**Background**

People who have lost their left hand below the elbow need a powered hand for everyday two-handed work: holding a cup, a key, a bag or a phone. We want a myoelectric prosthetic hand of medium adult size, controlled by two muscle electrodes in the arm socket. We expect to sell 500 a year.

**Goals**

- Grip with 36 N between thumb, index and middle finger, and with 26 N between thumb and the index finger's side.
- Close from open hand to fist within 1.1 s, and open at least 65 mm between index pad and thumb pad.
- Each finger must move alone, to point or to type. The wearer may reposition the thumb with the other hand.
- Hold a grip for minutes without drawing power. Nothing may move when power comes on.
- Bear 32 N on an open fingertip from the palm side, 44 N sideways, 40 N on the thumb pad, 152 N carried in the closed fingers, and 500 N pushed onto the palm along the forearm.
- A finger knocked toward the palm must give way and recover.
- Let the wearer turn the wrist in steps and take the hand off without tools, but never by accident.

**Constraints**

- Mass with its wrist part: 616 g.
- At most 215 mm long beyond the coupling, and 95 mm across the knuckles.
- The arm socket takes a coupling 36 mm across. Its rim ends 10 mm from the coupling's end, and past that there is room for 40 mm. It has a groove for 3 mm balls on a 33.8 mm circle, 5.9 mm from the coupling's end, a ring of ten 60-degree wedges, and a four-pole coaxial plug for an 11 mm bore.
- Supply from the arm: 7.4 V, 45 W at most.
- Splashes and dust must stay out of the palm.
- A clinic must be able to change a finger.
- Factory cost €3,000 at most, with €250,000 for tooling.

**Design reasoning**

**What the fingertips ask of the drives**

I start at the pads. The three-finger grip puts 18 N on the index finger and 18 N on the middle finger. They must move alone, so each finger gets its own motor. One motor with a balance bar would save three motors of about 31 g each, but it can't hold one finger out while the others close.

I don't want a second motor for the middle joint. A crossed four-bar bends it as the knuckle closes: knuckle block, proximal segment, coupling link and fingertip. With the index finger 34 degrees closed, the pad force acts 49 mm from the knuckle and 39 mm from the middle joint, and both turn at nearly the same rate. So 18 N asks 18 x (49 + 39) = 1.6 N m. I rate the drive at 2.0 N m.

A worm at the knuckle would hold without power, but its wheel could have a radius of only some 6 mm inside the finger, and 2 N m would put 330 N on small teeth. A screw that pulls a link on an arm of 11.4 mm or more needs 175 N, and a plain M4 thread takes that. Its lead angle is about 3.6 degrees against a friction angle of about 6, so it locks itself. The grip then costs no current and no brake is needed.

**Finding room for a screw and a motor**

The motor with gearhead and encoder is 45 mm long, and a short finger has 35 mm between its joints. The motors therefore go in the palm. In line with its screw, whose head lies 73 mm below the knuckle, the motor would end 118 mm down, at the far end of the wrist coupling. I fold it back behind the screw and join the two by spur gears of 24 and 34 teeth at the wrist end.

At the 2.5 A limit the gearhead gives 50 mNm, and the gears make that 71 mNm. With a thread efficiency of 37%, the pull is 2π x 71 x 0.37 / 0.7 = 236 N; I count on 230 N, or 2.6 N m at the worst arm. The nut travels 24 mm at 26 mm/s. A 4 x 9 x 4 thrust ball bearing takes the pull. A bronze bush takes the gears' side load and, through a clip, the push of opening.

**Letting a finger give way**

A rigid rod from nut to finger would send every knock into the screw. I use two short links hinged in the middle. They are straight while they pull and fold when pushed, and the pin runs along a curved slot in the finger. The finger yields by about 60 degrees while the nut stands still.

Links that fold can't open the finger, so a torsion spring round the middle joint does. Flat wire of 0.7 x 0.5 mm in nine turns, wound up by 70 degrees, gives 14 N mm there. The joint turns 1.42 times as fast as the knuckle, which makes 20 N mm at the knuckle. I estimate the heaviest finger's weight at 12 N mm, palm down.

The hard case is 32 N on an open pad. With both joints counted its arm is about 129 mm, so the links see 32 x 129 / 11.4 = 360 N, which the locked screw must hold. The weak point is chosen: a brass pin in the nut with two necks of 1.4 mm. Their 3.1 mm² carry 120 MPa at this load and should part near 700 N, below the bearing's static rating of 930 N.

The coupling link sees 32 x 39 / 4.6 = 270 N. It is cranked from 1.5 mm hard 301 strip and made widest along the crank, where the pull also bends it. Two cranked plates of the same strip carry the finger. The shells round them are glass-filled nylon.

**A thumb with one motor**

A powered swing would add a sixth motor, its mass and its cost. The brief lets the wearer do it, so the thumb swings 79 degrees on a steel bolt, and a sprung cam holds it at both ends. Its motor lies inside the thumb and drives a screw in a pivoting bronze nut. A wishbone guides the base, and a link bends the tip along with it.

The drive gives 295 N on an arm of at least 18 mm, or 5.3 N m; I rate it at 4.1. Key grip asks 26 N x about 110 mm = 2.9 N m. In the three-finger grip the thumb stands on its locked screw and the fingers bring the force.

**A wrist that lets go only on purpose**

Twenty balls sit between two races and are pushed out into the arm's groove. The hand turns 330 degrees on a crown that meshes with the arm's wedges, and sprung balls hold it every 15 degrees. Only past the end of that travel does the crown take the lower race along on its M22 x 1 thread. When the race has dropped 0.8 mm the balls can sink and the hand comes off. A simple bayonet would be cheaper, but an ordinary turn of the wrist could open it.

**What 500 a year pays for**

Milling the chassis from solid needs no tool, but most of the block would become chips, 500 times a year. I cast both chassis halves, the knuckles and the thumb bracket in A356 by the lost-wax process, and machine only seats, slides and holes. Plastic parts are moulded, with draft and simple partings. Screws, nuts, bushes and wrist rings are turned.

To keep tooling down, all four fingers share one knuckle, pad, spring and drive, and there are only two proximal lengths. The fingertips differ, because their bends do. Motors, thrust bearings, balls, steel pins, fixing screws and the coaxial socket are bought.

**Wires, assembly and service**

No wire enters a finger. Each finger motor has one ribbon to the board above the wrist, with a loop long enough to plug it in while the chassis halves stand apart. The thumb's ribbon has a slack loop over the swing bolt. The screws keep the positions, and the controller stores its counts after each move, so nothing needs to move at power-up.

The fingers slide into the front chassis from the palm side, and the drives and gear cover follow. The rear chassis takes the wrist, board and thumb. The halves join on the bolt and a post, with a steel link across the back. The EPDM gaiter goes on next, and the back cover shuts in its edges. A finger is held by a set screw and a ball, reached above the gaiter's edge. To change it, the clinic drives out the pins at both ends of its two links and takes the links off. With the nut run down, clear of the set screw, the finger slides free.

**Check against the brief**

- Three-finger grip, 36 N: met by calculation, 1.6 of 2.0 N m. Key grip, 26 N: met, 2.9 of 4.1 N m.
- Closing: met, 90 degrees at 96 degrees a second takes 0.94 of the 1.1 s.
- Opening: met, about 77 mm against 65 with the thumb at mid-travel, and more with it open.
- Fingers alone, holding without power, still at power-up: met.
- 32 N on a fingertip: the pin and bearing hold. The nylon links see up to 360 / (2.5 x 3) = 48 MPa in their eyes, so this is to be tested.
- 44 N sideways, 40 N on the thumb and 500 N on the palm: to be tested.
- 152 N carried: shared by four fingers, 38 N at 41 mm on a 13.9 mm arm is 112 N in each finger's links, half of the drive's greatest pull. The links hold by calculation; uneven sharing, the knuckles' feet and the wrist's balls are to be tested.
- Knocked finger: yields by 60 degrees; recovery to be tested. A cosmetic glove's drag isn't counted in the spring.
- Wrist steps and release: 15-degree steps; the hand comes off without tools, by a further 288 degrees past the end of its travel; safety against accidental release to be tested.
- Mass: missed. My estimate is 693 g against 616. Five separate drives are the main reason. I hold back release until 77 g have come out or the buyer has accepted 693 g. The front chassis, the wrist's seven rings and the thumb's wishbone weigh 167 g together; which of them can be thinned or made of a lighter metal under the brief's loads has to be worked out. The model still has the 77 g to lose.
- Length beyond the coupling about 192 of 215 mm, width across the knuckles about 82 of 95 mm: met.
- Arm interface: met in its sizes, 36 mm across and 37.6 mm past the rim, with 3 mm balls on a 33.8 mm circle at 5.9 mm, ten 60-degree wedges and an 11 mm bore. Power: met, 4.7 A at 7.4 V is 35 W with all five drives at rated torque, and the controller keeps the battery under 5 A, or 37 of 45 W.
- Splashes and dust: to be tested. The gaiter is the only seal, and the finger pivots are greased but open. The nuts' guides, the slot for the thumb's tip link and the back cover's upper seam lead into the palm, and need seals if water gets past them.
- Finger change: meant for hand tools; whether both pins can be driven out past the neighbouring fingers, and the nut run down without its links, is to be tested. Only the links keep the round nut from turning, so a tool to hold its fork has to be worked out.
- Cost and tooling: not costed, so neither €3,000 nor €250,000 is shown to be kept; parts, assembly and moulds have to be priced before release. Castings, shared finger parts and the hand-swung thumb serve them.

One more point is open: in a fist the coupling link would yield before the brass pin parts. I estimate that at some 75 N on the pad, whose arm there is about 48 mm with both joints counted, so at 2.5 A the drive alone would press with 230 x 13.9 / 48 = 67 N, too close to that. Once a knuckle has closed by more than 60 degrees, the controller must therefore hold its motor to 1.6 A. The model has only the 2.5 A limit so far, and the lower one must be added before release. The pull is then 230 x 1.6 / 2.5 = 147 N, which puts 43 N on the pad in a fist and still gives the rated 2.0 N m. The little finger's link is loaded most, as its pad lies only 28 mm from the middle joint: with some 360 N by the full current at 60 degrees, and some 390 N by 1.6 A in a fist, against the 75 x 39 / 5.4 = 540 N that make it yield. The three-finger grip stays below 60 degrees. A push from outside of more than 75 N on the pad of a closed finger can still bend the link. Either the link gets a stronger section at its crank, or the buyer must be asked to accept that limit.

design.py (build123d, millimetres) builds the pieces and their assembly, and ends with product, the parts list, where each made piece names the folder of its shop programs. Its other words: bodies: what moves as one, the first standing still; joins: how the copies of a body hold; joints: a tree, each at 0 in the pose drawn; stops: copies that meet at the end of a range; loops: pins that close a linkage; couples: gears, screws, belts and cables; followers: pushed along until they touch; springs: their two ends; cables: drawn only; order: each copy with the way it comes from, and how far; show: about six seconds of the product at work; stands: false if it is held, hung or bolted down; mounted: what a wall, door or bench holds; slings: cloth or cord fast to two bodies; part_of: the larger machine; carries: the load of its use; yearly: how many are made in a year; spec: the ratings, loads, sizes and flows of such a product; drives: what moves each axis; tools: tool points with their payload; tolerances: datums, sizes and fits that matter, by piece. Part 1 of 4:

FILE: design.py
"""Hand, medium, left, with the quick-disconnect wrist.

z runs up the wrist axis, the palm faces -y, the index finger is at -x. Finger and thumb pieces are
built about their own pivot: x across, y toward the back, z along; closing is a turn about +x.
"""

import math
from bisect import bisect
from collections import namedtuple
from functools import cache
from itertools import accumulate

from build123d import *


# ---------------------------------------------------------------- fingers
Finger = namedtuple("Finger", "name knuckle fan roll length crook bend")  # crook: (y, z) of the fixed bend, from the middle joint
SHORT, LONG = 35, 41  # knuckle to middle joint
FINGERS = (
    Finger("Index", (-29, 8.5, 118), -4, 4, SHORT, (-4, 26.5), 31),
    Finger("Middle", (-8.3, 15.5, 120.5), -1.5, -2, LONG, (-1, 27.5), 29),
    Finger("Ring", (13.2, 12.8, 116), 3.2, -9, LONG, (-4, 21), 31),
    Finger("Little", (33, 7.3, 109), 8, -16, SHORT, (-3, 15), 35),
)
KNUCKLE_RANGE = 90  # the fingers converge, and lie side by side in a fist
SLEEVE_D, SLEEVE_END_D, PIN_D = 4, 3, 2
PIVOT_HEAD, LEAD_IN = (5.5, 1.1), 0.3
RUN, PRESS = 0.03, 0.02  # play and interference of reamed holes
PIN_SEAT, STOCK = PIN_D - PRESS, 0.4  # STOCK: what the castings carry on machined faces
HORN_PIN, TIP_PIN, SLOT_PIN = (5.6, 5.3), (-6.2, 3.9), (-11, 13)  # (y, z) from the knuckle, the middle joint, the knuckle
SLOT_PATH, SLOT_W = (SLOT_PIN, (-9.5, 16.3), (-7.1, 19.2)), 2.2
KNUCKLE_W, HORN_FRONT, BOSS_W, BOSS_D, LINK_SLOT, LINK_SLOT_FLOOR = 8.6, -4.3, 10.3, 6.4, 2, -2.6
DECK, LOW_DECK, DECK_FRONT, BELLY_ROOM = -5.5, -15, -6.5, 9.4  # the chassis, seen from a knuckle
T_NECK, T_HEAD, T_TOP, T_FLOOR, T_END = 6, 9, -7.7, -12.2, 1.5  # slide of the finger's foot
NECK_PLAY, HEAD_PLAY, FLOOR_PLAY, SOLE = 0.2, 0.1, 0.04, DECK + 0.3  # the foot is milled to the slide; the cast sole stands clear of the deck
LOCK_BALL_D, LOCK_GROOVE = 3, 0.5  # the set screw wedges the ball into a groove of its own radius in the slide's floor
LOCK_BALL = (2.4, T_FLOOR - LOCK_GROOVE + LOCK_BALL_D / 2)
LOCK_Z = LOCK_BALL[1] + 2.35
PLATE_T, PLATE_X, PLATE_CRANK, CRANK_ANGLE, BEND_R = 1.5, 5.3, 0.7, 13, 6
PLATE_EAR, SHELL_EAR, SHELL_GAP, SHELL_ROOF = 4, 4.6, 0.08, 5.5
SHELL_RIBS, SHELL_RIB = (11, 18), 1.2  # across the inside of the shell's back, so far below the middle joint
LINK_T, LINK_W, LINK_EYE, LINK_CRANK, LINK_ANGLE, LINK_ENDS = 1.5, 3.2, 2.3, 2.4, 25, (10.6, 9.4)
LINK_BACK, LINK_BOW = 2.6, 8  # the back edge along the crank, from the pins' line; how far below the middle joint the bow starts
EAR_IN, EAR_OUT, EAR_R, LUG_R, EAR_SLOT_TOP, EAR_SLOT_BACK, EAR_HUB = 2.9, 4.6, 4.2, 2.9, 7.4, 5, 6
PAD_PLANE, PAD_START = -2.1, (3.4, 7.5)
TIP_ROWS = ((4.5, -5.9, 5.7, 6.2), (12, -5.8, 5, 6.2), (17, -5.3, 4.5, 5.8))  # along, palm side, back, half width
TIP_END = 24
PAD_KEY = (9, 16.5, 1.1, 2.1)  # from, to, half neck, half bead
CARRIER_T, FINGER_CARRIER, THUMB_CARRIER = 1.2, ((12.4, 4.6), (17.4, 4)), ((10.4, 6.3), (13.6, 6.8))  # the plate in each pad: (along, radius) of its ends
SMALL_SCREW_SEAT, SMALL_SCREW_L = 1.6, 5
DOWEL_RING, RING_SLOT = (2.6, 0.5), 0.3  # round a screw, it locates one half on the other
COIL_R, COIL_TURNS, COIL_PITCH, COIL_PRELOAD, COIL_HUB = 4.3, 9, 0.55, 70, 7.2
COIL_WIRE, COIL_WIRE_W = 0.7, 0.5  # flat wire, wound on edge: its radial depth and its width along the hub
COIL_TIPS = (SHELL_ROOF - COIL_WIRE / 2, -9), (EAR_SLOT_BACK - COIL_WIRE / 2, 6.4)
CLEVIS_LOWER, CLEVIS_W, CLEVIS_HEEL, CLEVIS_FOLD = 8.7, 3, 2.8, 130
CLEVIS_FORK, CLEVIS_EYE, CLEVIS_PIN = 6.4, 3.2, 3
RIVET_BORE, RIVET_FLARE, SLOT_SLEEVE_L = 2, 0.45, 2 * (PLATE_X - PLATE_CRANK) - 0.2
SHEAR_D, SHEAR_NECK, GROOVE_LIP = 2.5, (1.4, 0.5), 0.05  # the neck's diameter and width

NUT_Y, NUT_PIN_Z, NUT_D, NUT_TOP, NUT_BEVEL, NUT_FORK, NUT_FORK_W = -11.5, -5, 7, 3, (0.8, 1.8), -3.2, 3.2
SCREW_D, SCREW_LEAD, SCREW_TOP, THREAD_END, CENTRE_HOLE = 4, 0.7, -32.5, -62.6, 1.6
GUIDE_TOP, GUIDE_END, GUIDE_MOUTH, OVERRUN = -24, -35, 7.4, 0.5  # OVERRUN: from the open finger to the nut's stop
GUIDE_RELIEF, RELIEF_Y = (8.2, 9.6, 3.1), NUT_Y - 1.1  # the pocket that the clevis is drawn into: width, length, corner
INSERT_THREAD, INSERT_L, INSERT_RELIEF, INSERT_FLANGE, INSERT_FLATS = (6, 0.5), 5, 0.9, (8.2, 2.5), 7
SHELF_TOP, SHELF_END, BEARING = -64.5, -69.5, (4, 9, 4)  # thrust ball bearing F4-9M: bore, outside, height
BEARING_SEAT, BUSH_D, BUSH_FLANGE, BUSH_SEAT = BEARING[1] + RUN, 5.5, (6.6, 0.8), SHELF_TOP - 0.3
CLIPS, CLIP_T, CLIP_GROOVE = {3.2: 7, 2.3: 6}, 0.6, 0.7  # DIN 6799: groove and outside
MODULE, WHEEL_Z, PINION_Z, GEAR_TOP, GEAR_W, BACKLASH = 0.4, 34, 24, -70, 2.5, 0.04
MOTOR_Y = NUT_Y + MODULE * (WHEEL_Z + PINION_Z) / 2
MOTOR_D, MOTOR_PILOT, MOTOR_HOLES, MOTOR_SHAFT = 13, (6, 1), 9.5, (3, 9, 1.2)  # shaft: diameter, length, axis to flat
MOTOR_SEAT, MOTOR_FACED, MOTOR_ROOM = SHELF_TOP - STOCK, 13.6, 14  # each motor stands on a faced seat, and the casting keeps 0.5 clear of it
MOTOR_PARTS, THUMB_MOTOR_PARTS = (12, 31, 2), (14, 25, 2)  # lengths of gearhead, motor and encoder
KEYHOLE, KEYHOLE_L, KEYHOLE_BEARINGS = 4, 8, (120, 92, 99, 106)  # the slot by which each motor's shaft comes in from the back

# ---------------------------------------------------------------- palm
# Each row: z, then twelve (x, y) from the middle of the palm round by the little finger's side and the back.
PALM_ROWS = (
    (20, (0, -25), (12.5, -21.5), (21.5, -12.5), (25, 0), (21.5, 12.5), (12.5, 21.5), (0, 25), (-12.5, 21.5), (-21.5, 12.5), (-25, 0), (-21.5, -12.5), (-12.5, -21.5)),
    (28, (0, -25), (13, -22.5), (24.5, -14), (28.5, -1), (25, 12.5), (14.5, 22), (0, 26), (-15, 23.5), (-26.5, 14.5), (-30.5, 1), (-25.5, -14.5), (-14, -23)),
    (38, (0, -23), (13, -22), (26.5, -15), (33.5, -1), (31, 13.4), (17, 22.5), (0, 26), (-17, 23.5), (-31.5, 16), (-36.5, 2), (-31, -15), (-16, -22)),
    (52, (0, -19), (15, -18.5), (28.5, -15), (36, -1), (32.5, 14), (18, 22.5), (0, 26), (-19, 23.5), (-34.5, 17), (-39.5, 3), (-35, -15), (-17, -19.5)),
    (70, (0, -13.5), (16, -13.5), (31.5, -12.5), (38.5, 0), (35, 14.5), (19, 22.5), (0, 26), (-20, 23.5), (-36.3, 16.6), (-41, 2), (-37, -14.5), (-18, -16)),
    (90, (0, -8.5), (17, -10.5), (33, -11), (40.5, 1), (37, 14.5), (20, 22.5), (0, 26), (-20, 23), (-37.1, 16.8), (-41, 2), (-36.5, -13), (-18, -12.5)),
    (118, (0, -6.5), (16, -8), (31, -7), (41.5, 2), (37.5, 13.5), (20, 20.5), (0, 24), (-19, 20.5), (-37.5, 15.5), (-39.5, 3), (-34.5, -9), (-18, -9)),
)
WALL, SEAM = 1.8, 0.1
COVER_TOP = ((-50, 107.3), (-29, 108.2), (-8, 107.6), (13, 105.5), (33, 99.8), (50, 97.5))  # (x, z)
COVER_SIDE, COVER_END, COVER_CORNER = 5.5, 36, 4
GAITER_TOP = ((-50, 102.5), (-28, 103.3), (-8, 103), (11, 100.3), (30, 95), (50, 92))  # (x, z)
GAITER_END, GAITER_FLAP, GAITER_TAB = 22.6, (-2.5, 0.5), (157, 9, 27)  # the tab is a sunk field in the band's edge: bearing, width, top
GAITER_RIM = 1.2  # the rounding of its top edge and of its cuff
GAITER_STUDS, STUD_D, STUD_HEAD = ((-19.3, -6.4, 96.5), (18.7, -6.2, 91.5)), 2.5, (3.6, 1.6)  # where each head bears; mushrooms under its top edge, buttoned through the chassis's web
# Each side edge of the gaiter has a bead, which hooks round a rail of the chassis and runs under the back cover, which shuts it in
RAIL_BACK, RAIL_T, RAIL_FRONTS = 0.8, 2.2, {-1: -4.7, 1: -3}
RAIL_SPANS, RAIL_FEET = {-1: (42, 101), 1: (42, 92)}, {-1: (31, -1.2), 1: (28, 7.4)}  # by side: from z to z; x and y that its foot reaches
BEAD_HOOK, BEAD_TONGUE, BEAD_SPANS = (1.6, 1.1), (1.8, 0.8), {-1: (42, 98.5), 1: (45.5, 89)}  # long and thick; by side, from z to z
RIB_PITCH, RIB_W, RIB_DEPTH, RIB_SIDE = 6, 3, 0.8, 2.2
RIB_ARCH = ((-50, 90.5), (-16, 94.5), (50, 83))  # (x, z) of the top groove
RIB_BREAK = ((-27, 18), (-30.5, 21))  # where the two lowest grooves stop at the thumb's root
PANEL = ((-23.5, 52), (-23, 78), (-10, 97), (-10, 112), (15, 112), (15, 94), (25, 76), (24, 52))  # raised field of the back, (x, z)
PANEL_RISE = 0.6
BUTTON, BUTTON_SIZE, BUTTON_FLOOR = (1.7, 78), (8.5, 12), 25.3
COVER_SCREWS, COVER_SCREW_SEAT, COVER_PEGS = ((1.8, 70), (1.8, 86)), 23.1, ((-18.5, 105), (2, 103.5), (23.5, 98.5))
SPINE_X, SPINE_W, SPINE_FRONT, SPINE_BACK, BEAM_END = 1.5, 2.6, -4.4, 21.6, -18
WEB, WEB_T = ((-31, -9), (-21.5, -9), (-9, -4.2), (7, -4.6), (16, -8.15), (27.5, -8.15)), 1.8  # (x, y)
POST, POST_D, POST_TOP, POST_LUG = (10, -13), 6.6, 50.6, 56.6
SPIGOT_L, POST_SPIGOT, POST_SLOT = 1.2, 4.6, 0.4  # the thumb bolt and the post stand in the front chassis, the post in a short slot
GEAR_COVER_WALL, GEAR_COVER_FLOORS, GEAR_COVER_STEP, GEAR_COVER_SCREWS = 1.2, (41.4, 35), 11.7, ((-15.5, 9.1), (-3.2, -6.3))
STRAP_X, STRAP_Y, STRAP_BOSS, STRAP_HOLES, STRAP_W, STRAP_T = -16.7, 17.3, 12.8, (30, 36, 55.2, 61.2), 6, 1.5
BOARD_Z, BOARD_T, BOARD_R, BOARD_SCREWS = 26.5, 1, 21, ((-16.8, 7), (17.5, -3.5))
# The board's sockets, all on top: x, y, and the bearing that the lead leaves by.
SOCKETS = {"index": (-10.7, 2.9, 180), "middle": (-9.4, 11.9, 0), "ring": (9.3, 12.3, 0), "little": (10.6, 3.3, 0), "thumb": (10.2, -5.6, 90), "button": (1, 16.4, 90), "wrist": (0, 2.2, 90)}
BOARD_NOTCH = (18.4, 7.6, 3)  # x, y, width: the wrist's lead comes up through it
LEAD_D, LEAD_BEARINGS = 0.8, (90, 128, 100, 110)  # where each motor's ribbon lies against it

# ---------------------------------------------------------------- thumb; (r, z) lie in its plane, r from the swing axis
SWING_AXIS, THUMB_HEADING, SWING = (-16, -16), 165, (-11, 68)  # SWING: the opposed stop, which aims between index and middle finger, and the lateral one
THUMB_PIVOT, THUMB_LEAN, THUMB_RANGE = (59.5, 110.5), 22, (-15, 15)
THUMB_ROWS = ((7, -12.5, 4.4, 10), (-2, -12.6, 5.2, 10.1), (-10, -12.8, 7.4, 10.1), (-18, -13, 9.8, 10.4), (-28, -13, 11.8, 11.1), (-38, -13.3, 12.3, 11.6), (-52, -13.3, 11.2, 11.6))
THUMB_WALL, THUMB_EAR, THUMB_TONGUE, THUMB_WINDOW, THUMB_GROOVE_FLOOR = 1.9, 4.8, 4.5, -10.5, 17
THUMB_SLEEVE, THUMB_RIB, THUMB_LEAD_WAY = (3.5, 16.1), (-21.9, -19.5), (8.2, (-5.8, -1.2))  # the way takes the ribbon lying flat on the housing
THUMB_GROOVES = ((-17.5, 2, 6.5), (-22, 3, 6), (-26.8, 3.4, 5.5), (-31.8, 3.6, 5), (-37, 4, 5))  # z, height, y of the inner end
THUMB_TIP_ROWS = ((2, -4.6, 16, 10), (7, -4.6, 17, 10.1), (13, -3.6, 17.5, 9.9), (19, -1.4, 16.8, 8.9))  # z, back, pad side, half width
THUMB_TIP_END, THUMB_PAD, THUMB_NAIL = 28.5, ((-18.5, 11), (-2, 28)), ((5.5, 9), (2.6, 12.6, 4), (-2.6, 27))  # the pad's plane, and the nail with the crease at its root, (y, z)
THUMB_TIP_SCREWS, THUMB_TIP_PIN, THUMB_TIP_CHEEK = ((0.2, 10), (-4, 19)), (-12.4, 6.6), (7, -5.5, 10.5)  # the cheek is sunk round the pin: x, y, z
THUMB_LINK_T, THUMB_LINK_W = 3, 3.6
THUMB_MOTOR_FACE, HOUSING_D, HOUSING_TOP, HOUSING_END, THUMB_BEARING, THUMB_NOSE = -47, 16, -42, -65, -55, -75.3
HOUSING_TUBE, TUBE_TOP = 14.6, -19  # the housing runs on up round the motor, to the shells' upper rib
MOTOR_NOSE, THUMB_COLLAR, WASHER, BUSH_COLLAR = (6, 0.5, 3), (5.5, 0.8), (4.3, 9, 0.8), (10.4, 1)  # nose: thread, pitch, length
WISHBONE_PIN, WISHBONE_LINK, WISHBONE_ROOT = (0, -61), (-13, -57), (-13.6, -77)  # (y, z) from the tip's pivot
THUMB_SHAFT, THUMB_SOCKET, CHIP_ROOM, THUMB_SCREW_SEAT = (2.5, 6.5, 1), 3.6, 1, 9.6
TRUNNION, TRUNNION_L, TRUNNION_THREAD, THUMB_THREAD, THUMB_SHELL_SCREW = -86, 23.5, (12, 21), (-78, -57.3), -49
BOLT_D, BOLT_THREAD, BOLT_RELIEF, BOLT_HEAD, BOLT_SEAT, BOLT_TOP, LUG_TOP = 4.96, 5.5, 0.9, 7.2, 18.4, 56, 62
SPRING_SEAT, CAM_Z, CAM_T, CAM_R, DETENT_R, ROLLER, DETENT_GROOVE = 23, 31.1, 2, 7, 5, (2.5, 4), 1  # the cam's grooves are of 90 degrees, and that deep
BRACKET_FOOT, BARREL_D, STOP_R, STOP_D, STOP_BOSS, STOP_BOSS_D = 33.9, 10, 9, 3, 30.3, 6.6
# The boot's sections, from the cuff to the palm: inner (r, z), outer (r, z), half width, shift toward the little finger.
BOOT_ROWS = (
    (29.3, 78.4, 56.9, 67.2, 13.6, 0),
    (25.5, 74.2, 52.7, 58.9, 13.8, 0),
    (21.5, 72, 46, 45, 14.2, 1),
    (17.5, 71.5, 38.5, 31, 15.5, 2.5),
    (13.5, 71.5, 28.5, 21.5, 17.8, 4),
    (9, 72.5, 17, 19.2, 19.8, 5.5),
    (3, 74.5, 8, 19.8, 22, 7),
    (-8, 76, -3, 23, 23.5, 7.5),
)
BOOT_DEPTH, BOOT_ROOT, CUFF_GRIP = 0.7, 6, (0.8, 0.8, 0.4)  # the cuff is that much narrower inside, and is stretched over the thumb

# ---------------------------------------------------------------- wrist: the electric quick-disconnect coupling, 36 mm
BASE_Z, BASE_D, BASE_RIM, BASE_NECK, BASE_FLOOR, LOBE_D, LOBE_Z, LOBE_TOP = 18.5, 50, 20, 46, 21.5, 12.6, 17, 25
NECK_NOTCHES = ((90, 8), (181, 4))  # bearing, width
WRIST_FLANGE, WRIST_HUB, WRIST_THREAD, WRIST_BORE, WRIST_PILOT = 37.6, 28, (14, 0.5), 11, 16
INDEX_RING, TOOTHED_RING, RACE_RING = (13.2, 16.3), (10.2, 13.8), (7.7, 10.2)  # from z to z
INDEX_TEETH, RING_TEETH = 24, 77
CAGE_D, CAGE_BORE, CAGE_SKIRT, CAGE, CAGE_STEP = 36, 33, 34, (0.8, 7.5), 3
BALLS, BALL_D, BALL_R, BALL_Z, BALL_PHASE = 20, 3, 16.9, 5.9, 4.8
WEDGES, WEDGE_R, WEDGE_H, WEDGE_RIDGE, WEDGE_ANGLE = 10, (10, 16.3), 2.1, 0.8, 60
LOCK_THREAD, LOCK_RELIEF, LOCK_DROP, LOCK_BOSS, HUB_END = (22, 1), 1.1, 0.8, 4.1, 7.9
CROWN_JOURNAL, CROWN_HUB, CROWN_PLATE = 14.8, 20.6, 2.9
DOG_R, DOG_W, DOG_ANGLE, DOG_TOP, DOG_WAY, DEAD_TRAVEL = 12.45, 1.3, 10, 4.35, 1.5, 330  # the crown's dog, and its groove in the lower race
DIMPLES, DIMPLE_D, CLICK_BALL = 24, 1.6, 2  # cones of 90 degrees, for sprung balls
CLICKS = {"index": (8.6, LOCK_BOSS - 0.1, 6, 15), "lock": (12.2, HUB_END - 0.1, 3, 105)}  # radius, z of the dimpled face, balls, bearing of the first
CLICK_SPRING, CLICK_COILS, CLICK_FITTED, CLICK_FREE = (2, 0.4), 11, 7, 9  # outside, wire: 11 N
NUT_RING_D, NUT_RING, WRIST_RELIEF = 18.4, (0.1, 2.6), 0.9
KEY_SLOT = (1.5, 0.6)
WRIST_SCREW_R, WRIST_SCREW_PHASE = 10.2, 45  # three M3


# ================================================================ shapes that the pieces are built from
def turned(point, degrees):
    c, s = math.cos(math.radians(degrees)), math.sin(math.radians(degrees))
    return point[0] * c - point[1] * s, point[0] * s + point[1] * c


def plus(a, b):
    return a[0] + b[0], a[1] + b[1]


def outline(*corners):
    """A face through corners (u, v) or (u, v, radius)."""
    edges, ends = [], []
    for k, corner in enumerate(corners):
        before, here, after = (Vector(*c[:2]) for c in (corners[k - 1], corner, corners[(k + 1) % len(corners)]))
        if len(corner) < 3:
            ends.append((here, here))
            continue
        a, b = (before - here).normalized(), (after - here).normalized()
        half = math.acos(a.dot(b)) / 2
        first, last = (here + way * (corner[2] / math.tan(half)) for way in (a, b))
        edges.append(Edge.make_three_point_arc(first, here + (a + b).normalized() * (corner[2] / math.sin(half) - corner[2]), last))
        ends.append((first, last))
    edges += [Edge.make_line(ends[k - 1][1], ends[k][0]) for k in range(len(ends)) if (ends[k - 1][1] - ends[k][0]).length > 1e-5]
    return Face(Wire(edges))


def belt(*wheels):
    """A face whose edge runs counter-clockwise round circles (u, v, radius); a negative radius is a hollow."""
    runs, edges = [], []
    for a, b in zip(wheels, wheels[1:] + wheels[:1]):
        way = math.atan2(b[1] - a[1], b[0] - a[0]) - math.acos((a[2] - b[2]) / math.dist(a[:2], b[:2]))
        runs.append(way)
        edges.append(Edge.make_line(*((w[0] + w[2] * math.cos(way), w[1] + w[2] * math.sin(way)) for w in (a, b))))
    for k, (u, v, r) in enumerate(wheels):
        sweep = math.copysign((math.copysign(1, r) * (runs[k] - runs[k - 1])) % math.tau, r)
        if r:
            edges.append(Edge.make_three_point_arc(*((u + r * math.cos(runs[k - 1] + sweep * f), v + r * math.sin(runs[k - 1] + sweep * f)) for f in (0, 0.5, 1))))
    return Face(Wire(edges))


def disc(at, d):
    return Face(Wire.make_circle(d / 2, Plane((*at, 0))))


def d_section(shaft, play=0):
    """The section of a motor's shaft, with its flat toward +x."""
    r, flat = (shaft[0] + play) / 2, shaft[2] + play / 2
    ends = (flat, math.sqrt(r * r - flat * flat)), (flat, -math.sqrt(r * r - flat * flat))
    return Face(Wire([Edge.make_three_point_arc(ends[0], (-r, 0), ends[1]), Edge.make_line(*ends[::-1])]))


def arc_slot(path, width):
    """A slot with round ends along the arc through three points."""
    line = Edge.make_three_point_arc(*path)
    spots, ways = [line @ f for f in (0, 0.5, 1)], [(line % f) * (width / 2) for f in (0, 0.5, 1)]
    left, right = ([p + Vector(-w.Y, w.X) * s for p, w in zip(spots, ways)] for s in (1, -1))
    arcs = left, right, (left[0], spots[0] - ways[0], right[0]), (left[2], spots[2] + ways[2], right[2])
    return Face(Wire([Edge.make_three_point_arc(*a) for a in arcs]))


def bow(r, angle):
    """Three points of an arc about the origin, which spans angle and has its middle on +x."""
    return [turned((r, 0), k * angle / 2) for k in (-1, 0, 1)]


def slab(face, axis, start, end):
    """The face, drawn in (y, z), (x, z) or (x, y), pushed along "x", "y" or "z" from start to end."""
    plane, way = {"x": (Plane.YZ.offset(start), (1, 0, 0)), "y": (Plane.XZ.offset(-start), (0, 1, 0)), "z": (Plane.XY.offset(start), (0, 0, 1))}[axis]
    return Solid.extrude(plane * face, Vector(way) * (end - start))


def block(x, y, z):
    (x0, x1), (y0, y1), (z0, z1) = sorted(x), sorted(y), sorted(z)
    return Solid.make_box(x1 - x0, y1 - y0, z1 - z0, Plane((x0, y0, z0)))


def spun(*profile, at=(0, 0, 0), along=(0, 0, 1)):
    """A round body from its half section (radius, height)."""
    return Plane(at, z_dir=along) * Solid.revolve(Plane.XZ * outline(*profile), 360, Axis.Z)


def rod(a, b, d):
    return Solid.make_cylinder(d / 2, (Vector(b) - Vector(a)).length, Plane(a, z_dir=Vector(b) - Vector(a)))


def across(at, d, x0=-30, x1=30):
    """A rod along x through (y, z)."""
    return rod((x0, *at), (x1, *at), d)


def join(*shapes):
    add(list(shapes), clean=False)


def cut(*shapes):
    add(list(shapes), mode=Mode.SUBTRACT, clean=False)


def keep(shape):
    add(shape, mode=Mode.INTERSECT, clean=False)


def common(a, b):
    found = a.intersect(b)
    return Compound(list(found.solids()))


# A drilled hole: it starts at "at" and runs "along"; tap and ream are the finished diameters.
Bore = namedtuple("Bore", "at along d depth tap tap_depth ream pitch sink", defaults=(0, 0, 0, 0, 0))
COARSE = {1.6: 0.35, 2: 0.4, 2.5: 0.45, 3: 0.5, 4: 0.7, 6: 1}


def tapped(at, along, d, length, depth=None, pitch=0):
    step = pitch or COARSE[d]
    return Bore(tuple(at), tuple(along), round(d - step, 2), depth or length + 3 * step, d, length, 0, pitch)


def reamed(at, along, d, depth, lead_in=0):
    return Bore(tuple(at), tuple(along), round(d - 0.2, 1), depth + 0.5, ream=d, tap_depth=depth, sink=lead_in and round(d + 2 * lead_in, 1))


def bore(*holes):
    for h in holes:
        r, wide = h.d / 2, (h.tap or h.ream) / 2
        mouth = [(h.sink / 2, 0), (wide or r, h.sink / 2 - (wide or r))] if h.sink else [(wide or r, 0)]
        step = [(wide, h.tap_depth), (r, h.tap_depth)] if wide else []
        cut(spun((0, 0), *mouth, *step, (r, h.depth), (0, h.depth + 0.6 * r), at=h.at, along=h.along))


def eased(rows, count, pace):
    """Rows at even steps on curves through the given ones that never overshoot; pace gives the step between two rows."""
    steps = [pace(a, b) for a, b in zip(rows, rows[1:])]
    rates = [[(v - u) / h for u, v in zip(a, b)] for a, b, h in zip(rows, rows[1:], steps)]
    slopes = [rates[0], *([2 * p * q / (p + q) if p * q > 0 else 0 for p, q in zip(a, b)] for a, b in zip(rates, rates[1:])), rates[-1]]
    marks, out = [0, *accumulate(steps)], []
    for i in range(count):
        s = i * marks[-1] / (count - 1)
        k = min(bisect(marks, s), len(steps)) - 1
        t, h = (s - marks[k]) / steps[k], steps[k]
        out.append([(1 + 2 * t) * (1 - t) ** 2 * a + t * (1 - t) ** 2 * h * p + t * t * (3 - 2 * t) * b + t * t * (t - 1) * h * q for a, b, p, q in zip(rows[k], rows[k + 1], slopes[k], slopes[k + 1])])
    return out


def hoop(points):
    return Wire([Edge.make_spline(list(points), periodic=True, parameters=list(range(len(points) + 1)))])


def oval(inner, outer, half, full=2.4, shift=0, wall=0, count=16):
    """Points round a section that stands on the line from inner to outer (y, z); full: 2 is an ellipse, more is squarer."""
    a, b = Vector(shift, *inner), Vector(shift, *outer)
    deep, way = (b - a).length / 2 - wall, (b - a).normalized()
    rays = [(math.cos(k * math.tau / count), math.sin(k * math.tau / count)) for k in range(count)]
    return [(a + b) / 2 + (Vector((half - wall) * c, 0, 0) + way * (deep * s)) / (abs(c) ** full + abs(s) ** full) ** (1 / full) for c, s in rays]


def limb(rows, count, full=2.4, wall=0):
    """A smooth body through rows (inner y, z, outer y, z, half width)."""
    pace = lambda a, b: math.hypot(math.dist((a[0] + a[2], a[1] + a[3]), (b[0] + b[2], b[1] + b[3])) / 2, b[4] - a[4])
    return Solid.make_loft([hoop(oval(r[:2], r[2:4], r[4], full, wall=wall)) for r in eased(rows, count, pace)])


def domed(row, end, drift=0):
    """Rows (along, y0, y1, half width) that round the row off until end; the crown moves by drift in y."""
    z, y0, y1, half = row
    rows = []
    for f in (0.92, 0.75, 0.5, 0.16):
        rise = math.sqrt(1 - f * f)
        middle = (y0 + y1) / 2 + drift * rise
        rows.append((z + (end - z) * rise, middle + (y0 - y1) / 2 * f, middle + (y1 - y0) / 2 * f, half * f))
    return rows


def level(rows):
    return [(y0, z, y1, z, half) for z, y0, y1, half in rows]


def cranked(marks, thickness):
    """The edge view (x, z) of a strip whose middle runs through marks, with round bends."""
    sides = []
    for side in (1, -1):
        points = []
        for k, (x, z) in enumerate(marks):
            a, b = (math.atan2(q[0] - p[0], q[1] - p[1]) for p, q in (marks[max(k - 1, 0):][:2], marks[min(k, len(marks) - 2):][:2]))
            out = side * thickness / 2 / math.cos((b - a) / 2)
            corner = (x + out * math.cos((a + b) / 2), z - out * math.sin((a + b) / 2))
            points.append((*corner, BEND_R + thickness * (side * (b - a) < 0)) if a != b else corner)
        sides += points[::side]
    return outline(*sides)


def spur(teeth, phase=0):
    """The face of an involute gear of 20 degrees, with a tooth at the angle phase."""
    pitch = MODULE * teeth / 2
    base, root, tip = pitch * math.cos(math.radians(20)), pitch - 1.25 * MODULE, pitch + MODULE
    involute = lambda r: math.sqrt(max(r * r / base / base - 1, 0)) - math.acos(min(base / r, 1))
    half = lambda r: math.degrees((math.pi * MODULE / 2 - BACKLASH) / 2 / pitch + involute(pitch) - involute(r))
    edges = []
    for k in range(teeth):
        spot = lambda r, side, k=k: turned((r, 0), phase + 360 * k / teeth + side * half(r))
        edges += [Edge.make_three_point_arc(*(spot(r, side) for r in (root, pitch, tip))) for side in (-1, 1)]
        edges += [Edge.make_line(spot(tip, -1), spot(tip, 1)), Edge.make_line(spot(root, 1), spot(root, -1, k + 1))]
    return Face(Wire(edges))


def finger_frame(f):
    return Pos(*f.knuckle) * Rot(0, f.fan, 0) * Rot(0, 0, f.roll)


def spot(frame, *point):
    return tuple((frame * Pos(*point)).position)


def way(frame, *direction):
    return tuple(Vector(spot(frame, *direction)) - frame.position)


def laid(a, b):
    """The place of a link that runs from a to b, both (y, z)."""
    return Pos(0, *a) * Rot(math.degrees(math.atan2(a[0] - b[0], b[1] - a[1])), 0, 0)


FRAMES = [finger_frame(f) for f in FINGERS]
SWING_FRAME = Pos(*SWING_AXIS, 0) * Rot(0, 0, THUMB_HEADING)
THUMB_IN_SWING = Pos(0, *THUMB_PIVOT) * Rot(-THUMB_LEAN, 0, 0)
THUMB_FRAME = SWING_FRAME * THUMB_IN_SWING
THUMB_TIP_FRAME = SWING_FRAME * Pos(0, *THUMB_PIVOT)


def in_swing(point):
    """(y, z) from the thumb tip's pivot, as (r, z)."""
    return plus(THUMB_PIVOT, turned(point, -THUMB_LEAN))


# ================================================================ fingers
def knuckle_holes():
    return [
        reamed((-BOSS_W / 2, 0, 0), (1, 0, 0), SLEEVE_D + RUN, BOSS_W + 1, LEAD_IN),
        reamed((-KNUCKLE_W / 2, *HORN_PIN), (1, 0, 0), PIN_SEAT, KNUCKLE_W + 1, 0.2),
        Bore((0, LOCK_BALL[0], T_FLOOR), (0, 0, 1), LOCK_BALL_D + 0.1, 3),  # locking ball
        tapped((0, DECK_FRONT, LOCK_Z), (0, 1, 0), 3, 8.9, 9.7),
    ]


FOOT_NECK, FOOT_HEAD, FOOT_END = T_NECK - NECK_PLAY, T_HEAD - HEAD_PLAY, T_FLOOR + FLOOR_PLAY


def make_knuckle(machined=True):
    """The foot's head bears under the slide's lips; a side load tilts it by its play at most, and then rests on the slide's floor."""
    half, stock = KNUCKLE_W / 2, 0 if machined else STOCK
    with BuildPart() as knuckle:
        # the horn, with a round back
        extrude(Plane.YZ * outline((HORN_FRONT, SOLE), (10.6, SOLE), (8, 9.4, 4), (HORN_FRONT, 9.4, 3.5)), half, both=True)
        fillet([e for e in knuckle.edges() if abs(abs(e.center().X) - half) < 0.01 and e.center().Y > 8.6 and e.center().Z > SOLE + 1 and e.geom_type == GeomType.LINE], 1.6)
        join(across((0, 0), BOSS_D, -BOSS_W / 2, BOSS_W / 2))
        # the T foot
        for width, top, bottom in ((FOOT_NECK, SOLE, T_TOP), (FOOT_HEAD, T_TOP + stock, FOOT_END - stock)):
            r = width / 2 + stock
            extrude(Plane.XY.offset(bottom) * belt((-r, DECK_FRONT, 0), (r, DECK_FRONT, 0), (0, T_END, r)), top - bottom, dir=(0, 0, 1))
        cut(block((-half, half), (-10, HORN_FRONT), (DECK, 0)))  # ahead of the horn the neck is flush with the deck
        if machined:
            chamfer([e for e in knuckle.edges().group_by(Axis.Z)[0] if e.center().Y > DECK_FRONT + 1], LEAD_IN)
            cut(block((-LINK_SLOT / 2, LINK_SLOT / 2), (-10, 15), (LINK_SLOT_FLOOR, 15)))
            bore(*knuckle_holes())
    return knuckle.part


def plate_marks(length):
    """The middle line (x, z) of a side plate, cranked inward between its ears."""
    x, run = PLATE_X + PLATE_T / 2, PLATE_CRANK / math.tan(math.radians(CRANK_ANGLE))
    return [(x, -8), (x, 4.2), (x - PLATE_CRANK, 4.2 + run), (x - PLATE_CRANK, length - 8 - run), (x, length - 8), (x, length + 8)]


def plate_holes(length, side):
    return [reamed((side * PLATE_X, 0, z), (side, 0, 0), SLEEVE_END_D - PRESS, PLATE_T + 1, 0.2) for z in (0, length)]


def make_side_plate(length, side):
    with BuildPart() as plate:
        extrude(Plane.XZ * cranked([(side * x, z) for x, z in plate_marks(length)], PLATE_T), 20, both=True)
        extrude(Plane.YZ * proximal_side(length), 10, both=True, mode=Mode.INTERSECT)
        extrude(Plane.YZ * arc_slot(SLOT_PATH, SLOT_W), 10, both=True, mode=Mode.SUBTRACT)
        bore(*plate_holes(length, side))
    return plate.part


def proximal_side(length, ear=PLATE_EAR, back=None):
    """The proximal segment from the side: an ear at each pivot and the belly that carries the slot."""
    grow = (ear - PLATE_EAR) / 3
    belly = [(-ear, length - 4, 6), (-10.4 - grow, 22.6, 14), (-13.8 - grow, 16, 8), (-13.6 - grow, 9.8 - grow, 2.6), (-ear, 8.4 - grow, 2.4)]
    ridge = [(ear, 2, 4), (back, 11), (back, length - 3), (ear, length - 1)] if back else []
    return outline((-ear, -ear, ear), (ear, -ear, ear), *ridge, (ear, length + ear, ear - 0.01), (-ear, length + ear, ear - 0.01), *belly)


def shell_channel(length, gap=SHELL_GAP):
    """The room inside the proximal shell, less its ribs; it widens toward the palm for the core's draft."""
    edge = [(x + PLATE_T / 2 + gap, z) for x, z in plate_marks(length)]
    roof, open_y = SHELL_ROOF, -20
    rooms = []
    for x, z in edge:
        draft = 0.01 * (roof - open_y)
        rooms.append(Wire.make_polygon([(-x - draft, open_y, z), (x + draft, open_y, z), (x, SHELL_EAR + 0.05, z), (x - 1.4, roof, z), (1.4 - x, roof, z), (-x, SHELL_EAR + 0.05, z)]))
    ribs = [block((-10, 10), (PLATE_EAR + 0.2, 10), (length - down - SHELL_RIB, length - down)) for down in SHELL_RIBS]
    return Solid.make_loft(rooms, ruled=True).cut(*ribs)


def shell_notches(length):
    """The notches in the shell's back, for the knuckle's horn and the distal segment."""
    lower, upper = outline((-5.4, -8), (5.4, -8), (4.7, 13, 3.6), (-4.7, 13, 3.6)), outline((-5.6, length - 4.4, 1), (5.6, length - 4.4, 1), (5.6, length + 8), (-5.6, length + 8))
    return [slab(notch, "y", 0, 12) for notch in (lower, upper)]


def make_proximal_shell(length):
    rows = ((-6, 9, 7), (2, 9, 7.2), (12, 8.2, 7.4), (17, 7.7, 7.5), (length - 14, 7.5, 7.2), (length - 8, 7.95, 7.3), (length + 6, 7.95, 7.3))  # z, half width, back
    with BuildPart() as shell:
        sections = []
        for z, half, back in eased(rows, 11, lambda a, b: b[0] - a[0]):
            corners = (-half + 0.3, -17), (half - 0.3, -17), (half, back - 0.3, 3.6), (0, back + 0.1, 20), (-half, back - 0.3, 3.6)
            sections.append((Plane.XY.offset(z) * outline(*corners)).outer_wire())
        join(Solid.make_loft(sections))
        keep(slab(proximal_side(length, SHELL_EAR, 7.8), "x", -12, 12))
        cut(shell_channel(length))
        cut(*shell_notches(length))
        cut(slab(arc_slot(SLOT_PATH, SLOT_W + 0.6), "x", -12, 12))
        # the pivot screws' heads seat on the plates and lie sunk in the shell, which they hold
        cut(*(across((0, z), PIVOT_HEAD[0] + 0.1) for z in (0, length)))
    return shell.part


def link_length(length):
    return math.dist(HORN_PIN, plus(TIP_PIN, (0, length)))


def link_marks(length):
    run, (low, high), end = LINK_CRANK / math.tan(math.radians(LINK_ANGLE)), LINK_ENDS, link_length(length)
    return [(0, -5), (0, low), (LINK_CRANK, low + run), (LINK_CRANK, end - high - run), (0, end - high), (0, end + 5)]


def link_side(end, eye=LINK_EYE, width=LINK_W):
    """A strip with an eye at each end."""
    waist = width / 2 + 3
    off = math.sqrt((eye + 3) ** 2 - waist**2) + 0.3
    return belt((0, 0, eye), (waist, off, -3), (waist, end - off, -3), (0, end, eye), (-waist, end - off, -3), (-waist, off, -3))


def coupling_side(length):
    """The coupling link from the side: it is widest along its crank, where the pull bends it, and below its upper eye it bows round the return spring."""
    end, (_, y, z) = link_length(length), spot(laid(HORN_PIN, plus(TIP_PIN, (0, length))).inverse(), 0, 0, length)
    room, waist = COIL_R + COIL_WIRE / 2 + 0.3, LINK_W / 2 + 3
    (_, first_bend), (_, second_bend) = link_marks(length)[1:3]
    back = (waist, 3.1, -3), (waist, first_bend, -3), (0, second_bend, LINK_BACK), (0, z - LINK_BOW, LINK_BACK), (y, z, -room)
    return belt((0, 0, LINK_EYE), *back, (0, end, LINK_EYE), (y - room, z, LINK_W), (-waist, z - LINK_BOW, -3), (-waist, 3.1, -3))

def link_holes(end, thickness=LINK_T):
    return [reamed((-thickness / 2, 0, z), (1, 0, 0), PIN_D + RUN, thickness + 1, 0.15) for z in (0, end)]


def make_coupling_link(length):
    with BuildPart() as link:
        extrude(Plane.XZ * cranked(link_marks(length), LINK_T), 5, both=True)
        extrude(Plane.YZ * coupling_side(length), 10, both=True, mode=Mode.INTERSECT)
        bore(*link_holes(link_length(length)))
    return link.part


def tip_frame(f):
    return Pos(0, *f.crook) * Rot(f.bend, 0, 0)


def on_tip(f, point):
    return plus(f.crook, turned(point, f.bend))


def tip_rows():
    return [*TIP_ROWS, *domed(TIP_ROWS[-1], TIP_END, 0.3)]


@cache
def distal_body(f):
    (y, z), bent = f.crook, lambda y: plus(f.crook, turned((y, 0), f.bend / 2))
    rows = level(((-3, -7.4, 7.2, 7.1), (6, -7.8, 7, 7.1), (z - 5, y * 0.7 - 6.6, y * 0.7 + 7.2, 6.8)))
    rows += [(*bent(-5.5), *bent(7.6), 6.4)] + [(*on_tip(f, (y0, s)), *on_tip(f, (y1, s)), half) for s, y0, y1, half in tip_rows()]
    return limb(rows, 24, 2.6)


def distal_screws(f):
    return [(3, 9.6), on_tip(f, (3, 4)), on_tip(f, (1.5, 20))]


def pad_room(grow=0):
    """What the pad takes of a fingertip."""
    return outline((PAD_PLANE, PAD_START[1] - grow), (PAD_PLANE, TIP_END + 3), (-12, TIP_END + 3), (-12, PAD_START[0] - 3 - grow), (-6, PAD_START[0] - grow))


def pad_key(grow=0):
    start, end, neck, bead = PAD_KEY
    y = PAD_PLANE
    section = (-neck - grow, y - 0.5), (neck + grow, y - 0.5), (neck + grow, y + 1.2 - grow), (bead + grow, y + 1.2 - grow), (bead + grow, y + 2.6 + grow)
    return slab(outline(*section, *((-u, v) for u, v in section[:1:-1])), "z", start - grow, end + grow)


def small_screw_hole(at, side, seat=SMALL_SCREW_SEAT):
    """Counterbore and clearance in one half, pilot in the other, for a 1.4 thread-forming screw."""
    profile = ((0, -1), (0.8, -1), (0.8, seat), (1.45, seat), (1.6, 14), (0, 14)) if side < 0 else ((0, -1), (0.55, -1), (0.55, SMALL_SCREW_L - seat + 0.5), (0, SMALL_SCREW_L - seat + 0.5))
    return spun(*profile, at=(0, *at), along=(side, 0, 0))


def dowel_rings(points, side):
    """Two rings on the right half, which sit in recesses of the left one; the second recess is a short slot toward the first."""
    d, high = DOWEL_RING
    if side > 0:
        join(*(spun((0, -0.1), (d / 2, -0.1), (d / 2, high - 0.2), (d / 2 - 0.2, high), (0, high), at=(0, *at), along=(-1, 0, 0)) for at in points))
    else:
        near, far = (Vector(*at) for at in points)
        ends = (far + (far - near).normalized() * (k * RING_SLOT / 2) for k in (1, -1))
        cut(across(points[0], d + 0.06, -high - 0.1, 1), slab(belt(*((end.X, end.Y, d / 2 + 0.03) for end in ends)), "x", -high - 0.1, 1))


def distal_pocket(f):
    """The outline (y, z) of the pocket that cores the middle segment out."""
    y, z = f.crook
    if z < 20:
        return outline((-4.6, 10.4, 1), (0, 10.4, 1), (y + 2, z + 1.5, 1), (y - 2.2, z, 1))
    return outline((-4.6, 11, 1), (-0.2, 11, 1), (0.6, 13, 1), (3.2, 13, 0.8), (y + 4, z, 1), (y - 3, z - 0.5, 1))


def ear_slot():
    """The room between the distal segment's ears, for the coupling link and the return spring."""
    return outline((-14, -6), (3.2, -6), (EAR_SLOT_BACK, -1), (EAR_SLOT_BACK, EAR_SLOT_TOP), (-14, EAR_SLOT_TOP))


def make_distal_half(f, side, seat=PIN_D):
    x = lambda a, b: sorted((side * a, side * b))
    with BuildPart() as half:
        join(distal_body(f))
        keep(block(x(0, 10), (-40, 20), (-10, 70)))
        cut(tip_frame(f) * slab(pad_room(), "x", -12, 12), tip_frame(f) * pad_key(0.03))
        # the shoulder that clears the proximal segment, scooped on the palm side
        cut(slab(outline((-12, -6), (10, -6), (10, 1), (5.2, 1), (4.2, 5.2, 3.5), (-2.2, 5.2, 3), (-6.6, 9, 2), (-9.6, 17.5), (-12, 17.5)), "x", *x(EAR_OUT, 12)))
        cut(slab(outline((-12, -6), (10, -6), (10, -0.5), (3, -0.5), (-5, 7), (-7, 9), (-9.6, 17.5), (-12, 17.5)), "x", -12, 12))
        # ear and lug, with the bosses that set their play and the hub that carries the return spring
        join(slab(belt((0, 0, EAR_R), (0, 6, EAR_R), (*TIP_PIN, LUG_R)), "x", *x(EAR_IN, EAR_OUT)))
        cut(slab(ear_slot(), "x", *x(-1, EAR_IN)))
        join(across((0, 0), COIL_HUB, *x(0, EAR_IN)), across((0, 0), EAR_HUB, *x(EAR_OUT, BOSS_W / 2)), across(TIP_PIN, 2 * LINK_EYE, *x(LINK_T / 2 + 0.15, EAR_IN)))
        cut(across((0, 0), SLEEVE_D + 0.2), across(TIP_PIN, seat))
        extrude(Plane.YZ * distal_pocket(f), 4.3, dir=(side, 0, 0), taper=3, mode=Mode.SUBTRACT, clean=False)
        dowel_rings(distal_screws(f)[::2], side)
        cut(*(small_screw_hole(at, side) for at in distal_screws(f)))
    return half.part


def carrier_plate(ends):
    return slab(belt(*((0, along, r) for along, r in ends)), "y", PAD_PLANE - CARRIER_T, PAD_PLANE)


def make_pad_carrier(ends):
    """The silicone is moulded and bonded over its plate; its key is shut in between the tip's halves."""
    with BuildPart() as carrier:
        join(carrier_plate(ends), pad_key())
    return carrier.part


def make_finger_pad():
    rows = [(-2, -5.7, 6, 6.3), *tip_rows()]
    with BuildPart() as pad:
        join(limb(level(rows), 16, 2.6))
        keep(slab(pad_room(), "x", -12, 12))
        cut(carrier_plate(FINGER_CARRIER))
    return pad.part


def coil_legs():
    """The directions (degrees from +y toward +z) of the two points where the legs leave the coil."""
    (y0, z0), (y1, z1) = COIL_TIPS
    leave = lambda y, z, turn: math.degrees(math.atan2(z, y) + turn * math.acos(COIL_R / math.hypot(y, z)))
    return leave(y0, z0, 1), leave(y1, z1, -1)


def coil_width():
    first, last = coil_legs()
    return COIL_PITCH * (COIL_TURNS + (last - first) / 360)


def make_return_spring():
    """It opens the finger."""
    half, r, side = coil_width() / 2, COIL_WIRE / 2, COIL_WIRE_W / 2
    with BuildPart() as spring:
        join(spun((COIL_R - r, -half - side), (COIL_R + r, -half - side), (COIL_R + r, half + side), (COIL_R - r, half + side), along=(1, 0, 0)))
        for x, tip, angle in zip((-half, half), COIL_TIPS, coil_legs()):
            root, w, deep = turned((COIL_R, 0), angle), side - 0.01, r - 0.01
            join(laid(root, tip) * block((x - w, x + w), (-deep, deep), (0, math.dist(root, tip))))
    return spring.part


# The two clevis links are a chain: straight while they pull, they fold about their middle pin when the finger is bumped, and let it yield by 60 degrees. Both are built about that pin.
# The greatest pull of 230 N, which the screw keeps on, is 26 MPa on the 3 mm pins' seats, 31 on the shear pin's, and 24 to 26 beside the eyes.
CLEVIS_UPPER = math.dist((NUT_Y, NUT_PIN_Z), SLOT_PIN) - CLEVIS_LOWER
CLEVIS_FRAME = laid((NUT_Y, NUT_PIN_Z), SLOT_PIN) * Pos(0, 0, CLEVIS_LOWER)


def fold_room(half):
    """What the upper link leaves free for the lower one to fold into."""
    return Rot(90 - CLEVIS_FOLD, 0, 0) * block((-half, half), (-30, 30), (-30, CLEVIS_EYE + 0.15))


def upper_clevis_holes():
    rivet = [Bore((side * CLEVIS_FORK / 2, 0, 0), (-side, 0, 0), CLEVIS_PIN + 0.1, CLEVIS_FORK / 2, sink=CLEVIS_PIN + 2 * RIVET_FLARE) for side in (-1, 1)]
    return [*rivet, reamed((-CLEVIS_W / 2, 0, CLEVIS_UPPER), (1, 0, 0), CLEVIS_PIN - PRESS, CLEVIS_W + 1, 0.2)]


def lower_clevis_holes():
    return [Bore((-CLEVIS_W / 2, 0, z), (1, 0, 0), d + 0.1, CLEVIS_W + 1) for z, d in ((0, CLEVIS_PIN), (-CLEVIS_LOWER, SHEAR_D))]


def make_upper_clevis(drilled=True):
    with BuildPart() as link:
        extrude(Plane.YZ * belt((0, CLEVIS_UPPER, CLEVIS_EYE), (0, 0, CLEVIS_EYE)), CLEVIS_FORK / 2, both=True)
        for side in (1, -1):
            extrude(Plane.XZ * outline((side * CLEVIS_W / 2, 15), (side * CLEVIS_W / 2, 7.4), (side * 3.4, 5.8), (side * 3.4, 15)), 20, both=True, mode=Mode.SUBTRACT)
        keep(rod((0, 0, -5), (0, 0, 15), CLEVIS_FORK + 1.2))  # the fork's corners clear the chassis
        cut(fold_room(CLEVIS_W / 2 + 0.1))
        if drilled:
            bore(*upper_clevis_holes())
    return link.part


def make_lower_clevis(drilled=True):
    waist = CLEVIS_HEEL + 3
    off = math.sqrt((CLEVIS_EYE + 3) ** 2 - waist**2) + 0.2
    with BuildPart() as link:
        extrude(Plane.YZ * belt((0, -CLEVIS_LOWER, CLEVIS_HEEL), (waist, -off, -3), (0, 0, CLEVIS_EYE), (-waist, -off, -3)), CLEVIS_W / 2, both=True)
        if drilled:
            bore(*lower_clevis_holes())
    return link.part


def make_clevis_rivet():
    """A tube, flared into the countersinks of the fork."""
    end, flare = CLEVIS_FORK / 2, RIVET_FLARE
    wall = lambda r: [(r + flare, -end), (r, flare - end), (r, end - flare), (r + flare, end)]
    with BuildPart() as rivet:
        with BuildSketch(Plane.XZ):
            Polygon(*wall(CLEVIS_PIN / 2), *wall(RIVET_BORE / 2)[::-1], align=None)
        revolve(axis=Axis.Z)
    return rivet.part


def slot_sleeve_profile():
    """(radius, z) from the end that leads."""
    r, end = CLEVIS_PIN / 2, SLOT_SLEEVE_L / 2
    return [(r - 0.15, -end), (r, LEAD_IN - end), (r, end)]


def make_slot_sleeve():
    """The slot pin's grooves bite into it, and it lies between the finger's plates, so the pin can't walk."""
    with BuildPart() as sleeve:
        with BuildSketch(Plane.XZ):
            Polygon((PIN_D / 2, -SLOT_SLEEVE_L / 2), *slot_sleeve_profile(), (PIN_D / 2, SLOT_SLEEVE_L / 2), align=None)
        revolve(axis=Axis.Z)
    return sleeve.part


def sleeve_profile(thumb=False):
    """(radius, z) of one end, from its face inward. A finger's sleeve has shoulders, which space its plates; the thumb's is plain."""
    r, end = (THUMB_SLEEVE[0] / 2, THUMB_SLEEVE[1] / 2) if thumb else (SLEEVE_END_D / 2, PLATE_X + PLATE_T - 0.05)
    return [(r - 0.15, end), (r, end - LEAD_IN)] + [(r, PLATE_X), (SLEEVE_D / 2, PLATE_X)] * (not thumb)


def sleeve_holes(thumb=False):
    end = sleeve_profile(thumb)[0][1]
    return [tapped((0, 0, side * end), (0, 0, -side), 2, 5, end) for side in (1, -1)]


def make_pivot_sleeve(thumb=False):
    half = sleeve_profile(thumb)
    with BuildPart() as sleeve:
        with BuildSketch(Plane.XZ):
            Polygon((0, -half[0][1]), *((r, -z) for r, z in half), *half[::-1], (0, half[0][1]), align=None)
        revolve(axis=Axis.Z)
        bore(*sleeve_holes(thumb))
    return sleeve.part


# ================================================================ finger drives
NUT_PIN_HOLE, NUT_BORE = reamed((-NUT_D / 2, 0, 0), (1, 0, 0), SHEAR_D, NUT_D + 1), SCREW_D + 0.2
NUT_END = GUIDE_END - OVERRUN - NUT_PIN_Z
BEARING_LEDGE, BUSH_TOP = GEAR_TOP + BEARING[2], BUSH_SEAT + BUSH_FLANGE[1]


def nut_holes():
    """From below: the insert's thread, and room for the screw, which ends under the fork and leaves its cheeks solid."""
    d, pitch = INSERT_THREAD
    return [tapped((0, 0, NUT_END), (0, 0, 1), d, INSERT_L + 1, pitch=pitch), Bore((0, 0, NUT_END), (0, 0, 1), NUT_BORE, NUT_FORK - NUT_END)]


def make_spindle_nut():
    r, (wide, high) = NUT_D / 2 - 0.025, NUT_BEVEL
    with BuildPart() as nut:
        with BuildSketch(Plane.XZ):
            Polygon((0, NUT_END), (r - 0.15, NUT_END), (r, NUT_END + LEAD_IN), (r, NUT_TOP - high), (r - wide, NUT_TOP), (0, NUT_TOP), align=None)
        revolve(axis=Axis.Z)
        cut(block((-NUT_FORK_W / 2, NUT_FORK_W / 2), (-5, 5), (NUT_FORK, 5)))
        bore(*nut_holes(), NUT_PIN_HOLE)
    return nut.part


def insert_profile():
    """(radius, z) from the flange up: flange, relief, thread."""
    r, (flange, thick) = INSERT_THREAD[0] / 2, INSERT_FLANGE
    return [(flange / 2, -thick), (flange / 2, 0), (r - 0.35, 0), (r - 0.35, INSERT_RELIEF), (r, INSERT_RELIEF), (r, INSERT_L - LEAD_IN), (r - LEAD_IN, INSERT_L)]


def make_nut_insert():
    """The nut's running thread, of bronze. Its flange meets the guide's end, which stops the opening finger and homes its count."""
    with BuildPart() as insert:
        with BuildSketch(Plane.XZ):
            Polygon((SCREW_D / 2, -INSERT_FLANGE[1]), *insert_profile(), (SCREW_D / 2, INSERT_L), align=None)
        revolve(axis=Axis.Z)
        keep(block((-INSERT_FLATS / 2, INSERT_FLATS / 2), (-5, 5), (-5, 10)))
    return insert.part


SHEAR_PIN = ((SHEAR_D / 2 - 0.15, -3.3), (SHEAR_D / 2 + 0.01, -3.1), (SHEAR_D / 2 + 0.01, 3.2))  # (radius, z)
SHEAR_NECKS = [sorted((side * CLEVIS_W / 2, side * (CLEVIS_W / 2 + SHEAR_NECK[1]))) for side in (-1, 1)]  # from z to z


def make_shear_pin():
    """Pressed in small end first. Its necks, one at each side of the link, bear 75 MPa of shear at the drive's greatest pull and 120 at the finger's rated load;
    they part at about 700 N, before the links and the thrust bearing."""
    with BuildPart() as pin:
        with BuildSketch(Plane.XZ):
            Polygon((0, SHEAR_PIN[0][1]), *SHEAR_PIN, (0, SHEAR_PIN[-1][1]), align=None)
            with Locations(*((SHEAR_NECK[0] / 2, low) for low, _ in SHEAR_NECKS)):
                Rectangle(SHEAR_D, SHEAR_NECK[1], align=Align.MIN, mode=Mode.SUBTRACT)
        revolve(axis=Axis.Z)
    return pin.part


SCREW_CLIP, MOTOR_CLIP = CLIPS


def lead_screw_profile():
    """(radius, z) from the head up: wheel seat, journal, the clip's groove, thread."""
    head, r, groove = GEAR_TOP - GEAR_W, SCREW_D / 2, BUSH_TOP + CLIP_GROOVE
    return [(2.75, head - 0.8), (2.75, head), (r + 0.01, head), (r + 0.01, GEAR_TOP - 0.4), (r - 0.005, GEAR_TOP), (r - 0.005, BUSH_TOP), (SCREW_CLIP / 2, BUSH_TOP), (SCREW_CLIP / 2, groove),
            (r, groove), (r, SCREW_TOP - 0.5), (r - 0.5, SCREW_TOP)]


def make_lead_screw():
    profile = lead_screw_profile()
    with BuildPart() as screw:
        with BuildSketch(Plane.XZ):
            Polygon((0, profile[0][1]), *profile, (CENTRE_HOLE / 2, SCREW_TOP), (0, SCREW_TOP - CENTRE_HOLE / 2), align=None)
        revolve(axis=Axis.Z)
    return screw.part


def screw_bush_profile():
    """(radius, z) from the lower end up."""
    r, end = BUSH_D / 2 + 0.015, BEARING_LEDGE + 0.1
    return [(r - 0.15, end), (r, end + LEAD_IN), (r, BUSH_SEAT), (BUSH_FLANGE[0] / 2, BUSH_SEAT), (BUSH_FLANGE[0] / 2, BUSH_TOP)]


def make_screw_bush():
    """It takes the gears' side load, and by the screw's clip the thrust of the opening finger."""
    profile, r = screw_bush_profile(), (SCREW_D + RUN) / 2
    with BuildPart() as bush:
        with BuildSketch(Plane.XZ):
            Polygon((r, profile[0][1] + 0.2), (r + 0.2, profile[0][1]), *profile, (r, BUSH_TOP), align=None)
        revolve(axis=Axis.Z)
    return bush.part


def make_wheel():
    with BuildPart() as wheel:
        extrude(spur(WHEEL_Z), GEAR_W, dir=(0, 0, 1))
        Hole(SCREW_D / 2)
        chamfer([e for e in wheel.edges().filter_by(GeomType.CIRCLE) if e.is_closed], LEAD_IN)
    return wheel.part


def make_pinion():
    with BuildPart() as pinion:
        extrude(spur(PINION_Z), GEAR_W, dir=(0, 0, 1))
        extrude(d_section(MOTOR_SHAFT, RUN), GEAR_W, dir=(0, 0, 1), mode=Mode.SUBTRACT)
    return pinion.part


# ================================================================ thumb
THUMB_MOTOR_TOP = THUMB_MOTOR_FACE + sum(THUMB_MOTOR_PARTS)
THUMB_BUSH_TOP = THUMB_BEARING - THUMB_COLLAR[1] - WASHER[2] - 0.1


@cache
def thumb_body(wall=0):
    rows = [(z + past, y0, y1, half) for (z, y0, y1, half), past in zip(THUMB_ROWS, (wall, 0, 0, 0, 0, 0, -wall))]
    return limb(level(rows[::-1]), 10, 2.4, wall)


def thumb_groove(side, z, height, inner):
    """A deep slot from the thumb's flank to its back, round at both ends; its floor is the motor's cradle."""
    r = height / 2
    flank = Solid.extrude_taper(Plane.YZ.offset(side * 16) * belt((inner + r, z - 1, r + 0.15), (16, z + 0.6, r + 0.15)), (-side * 14, 0, 0), 0.8)
    back = slab(belt((side * (3.4 + r), z, r + 0.3), (side * 18, z - 1, r + 2)), "y", 0, 20)
    return common(flank, back).cut(rod((0, 0, 0), (0, 0, -50), THUMB_GROOVE_FLOOR))


def thumb_openings():
    """The window in the thumb's back, which is also the fork for its tip, and the slot for the tip link."""
    fork, slot = THUMB_TONGUE + 0.2, THUMB_LINK_T / 2 + 0.4
    return [slab(outline((-fork, THUMB_WINDOW, 3.5), (fork, THUMB_WINDOW, 3.5), (fork, 10), (-fork, 10)), "y", -7, 15), block((-slot, slot), (-20, -6), (-60, 10))]


def thumb_cradle(side):
    """The stock that the slots are sunk in."""
    section = outline((3.8, -41.2), (20, -41.2), (20, -15.2), (5.2, -15.8), (3.8, -25))
    return Solid.extrude_taper(Plane.YZ.offset(side * 16) * section, (-side * 13.8, 0, 0), 0.8)


def thumb_drive_room():
    steps = (THUMB_MOTOR_TOP, MOTOR_D + 0.3), (TUBE_TOP, HOUSING_TUBE + 0.1), (HOUSING_TOP, HOUSING_D + 0.1)
    return [rod((0, 0, top + 0.4), (0, 0, THUMB_ROWS[-1][0] - 1), d) for top, d in steps]
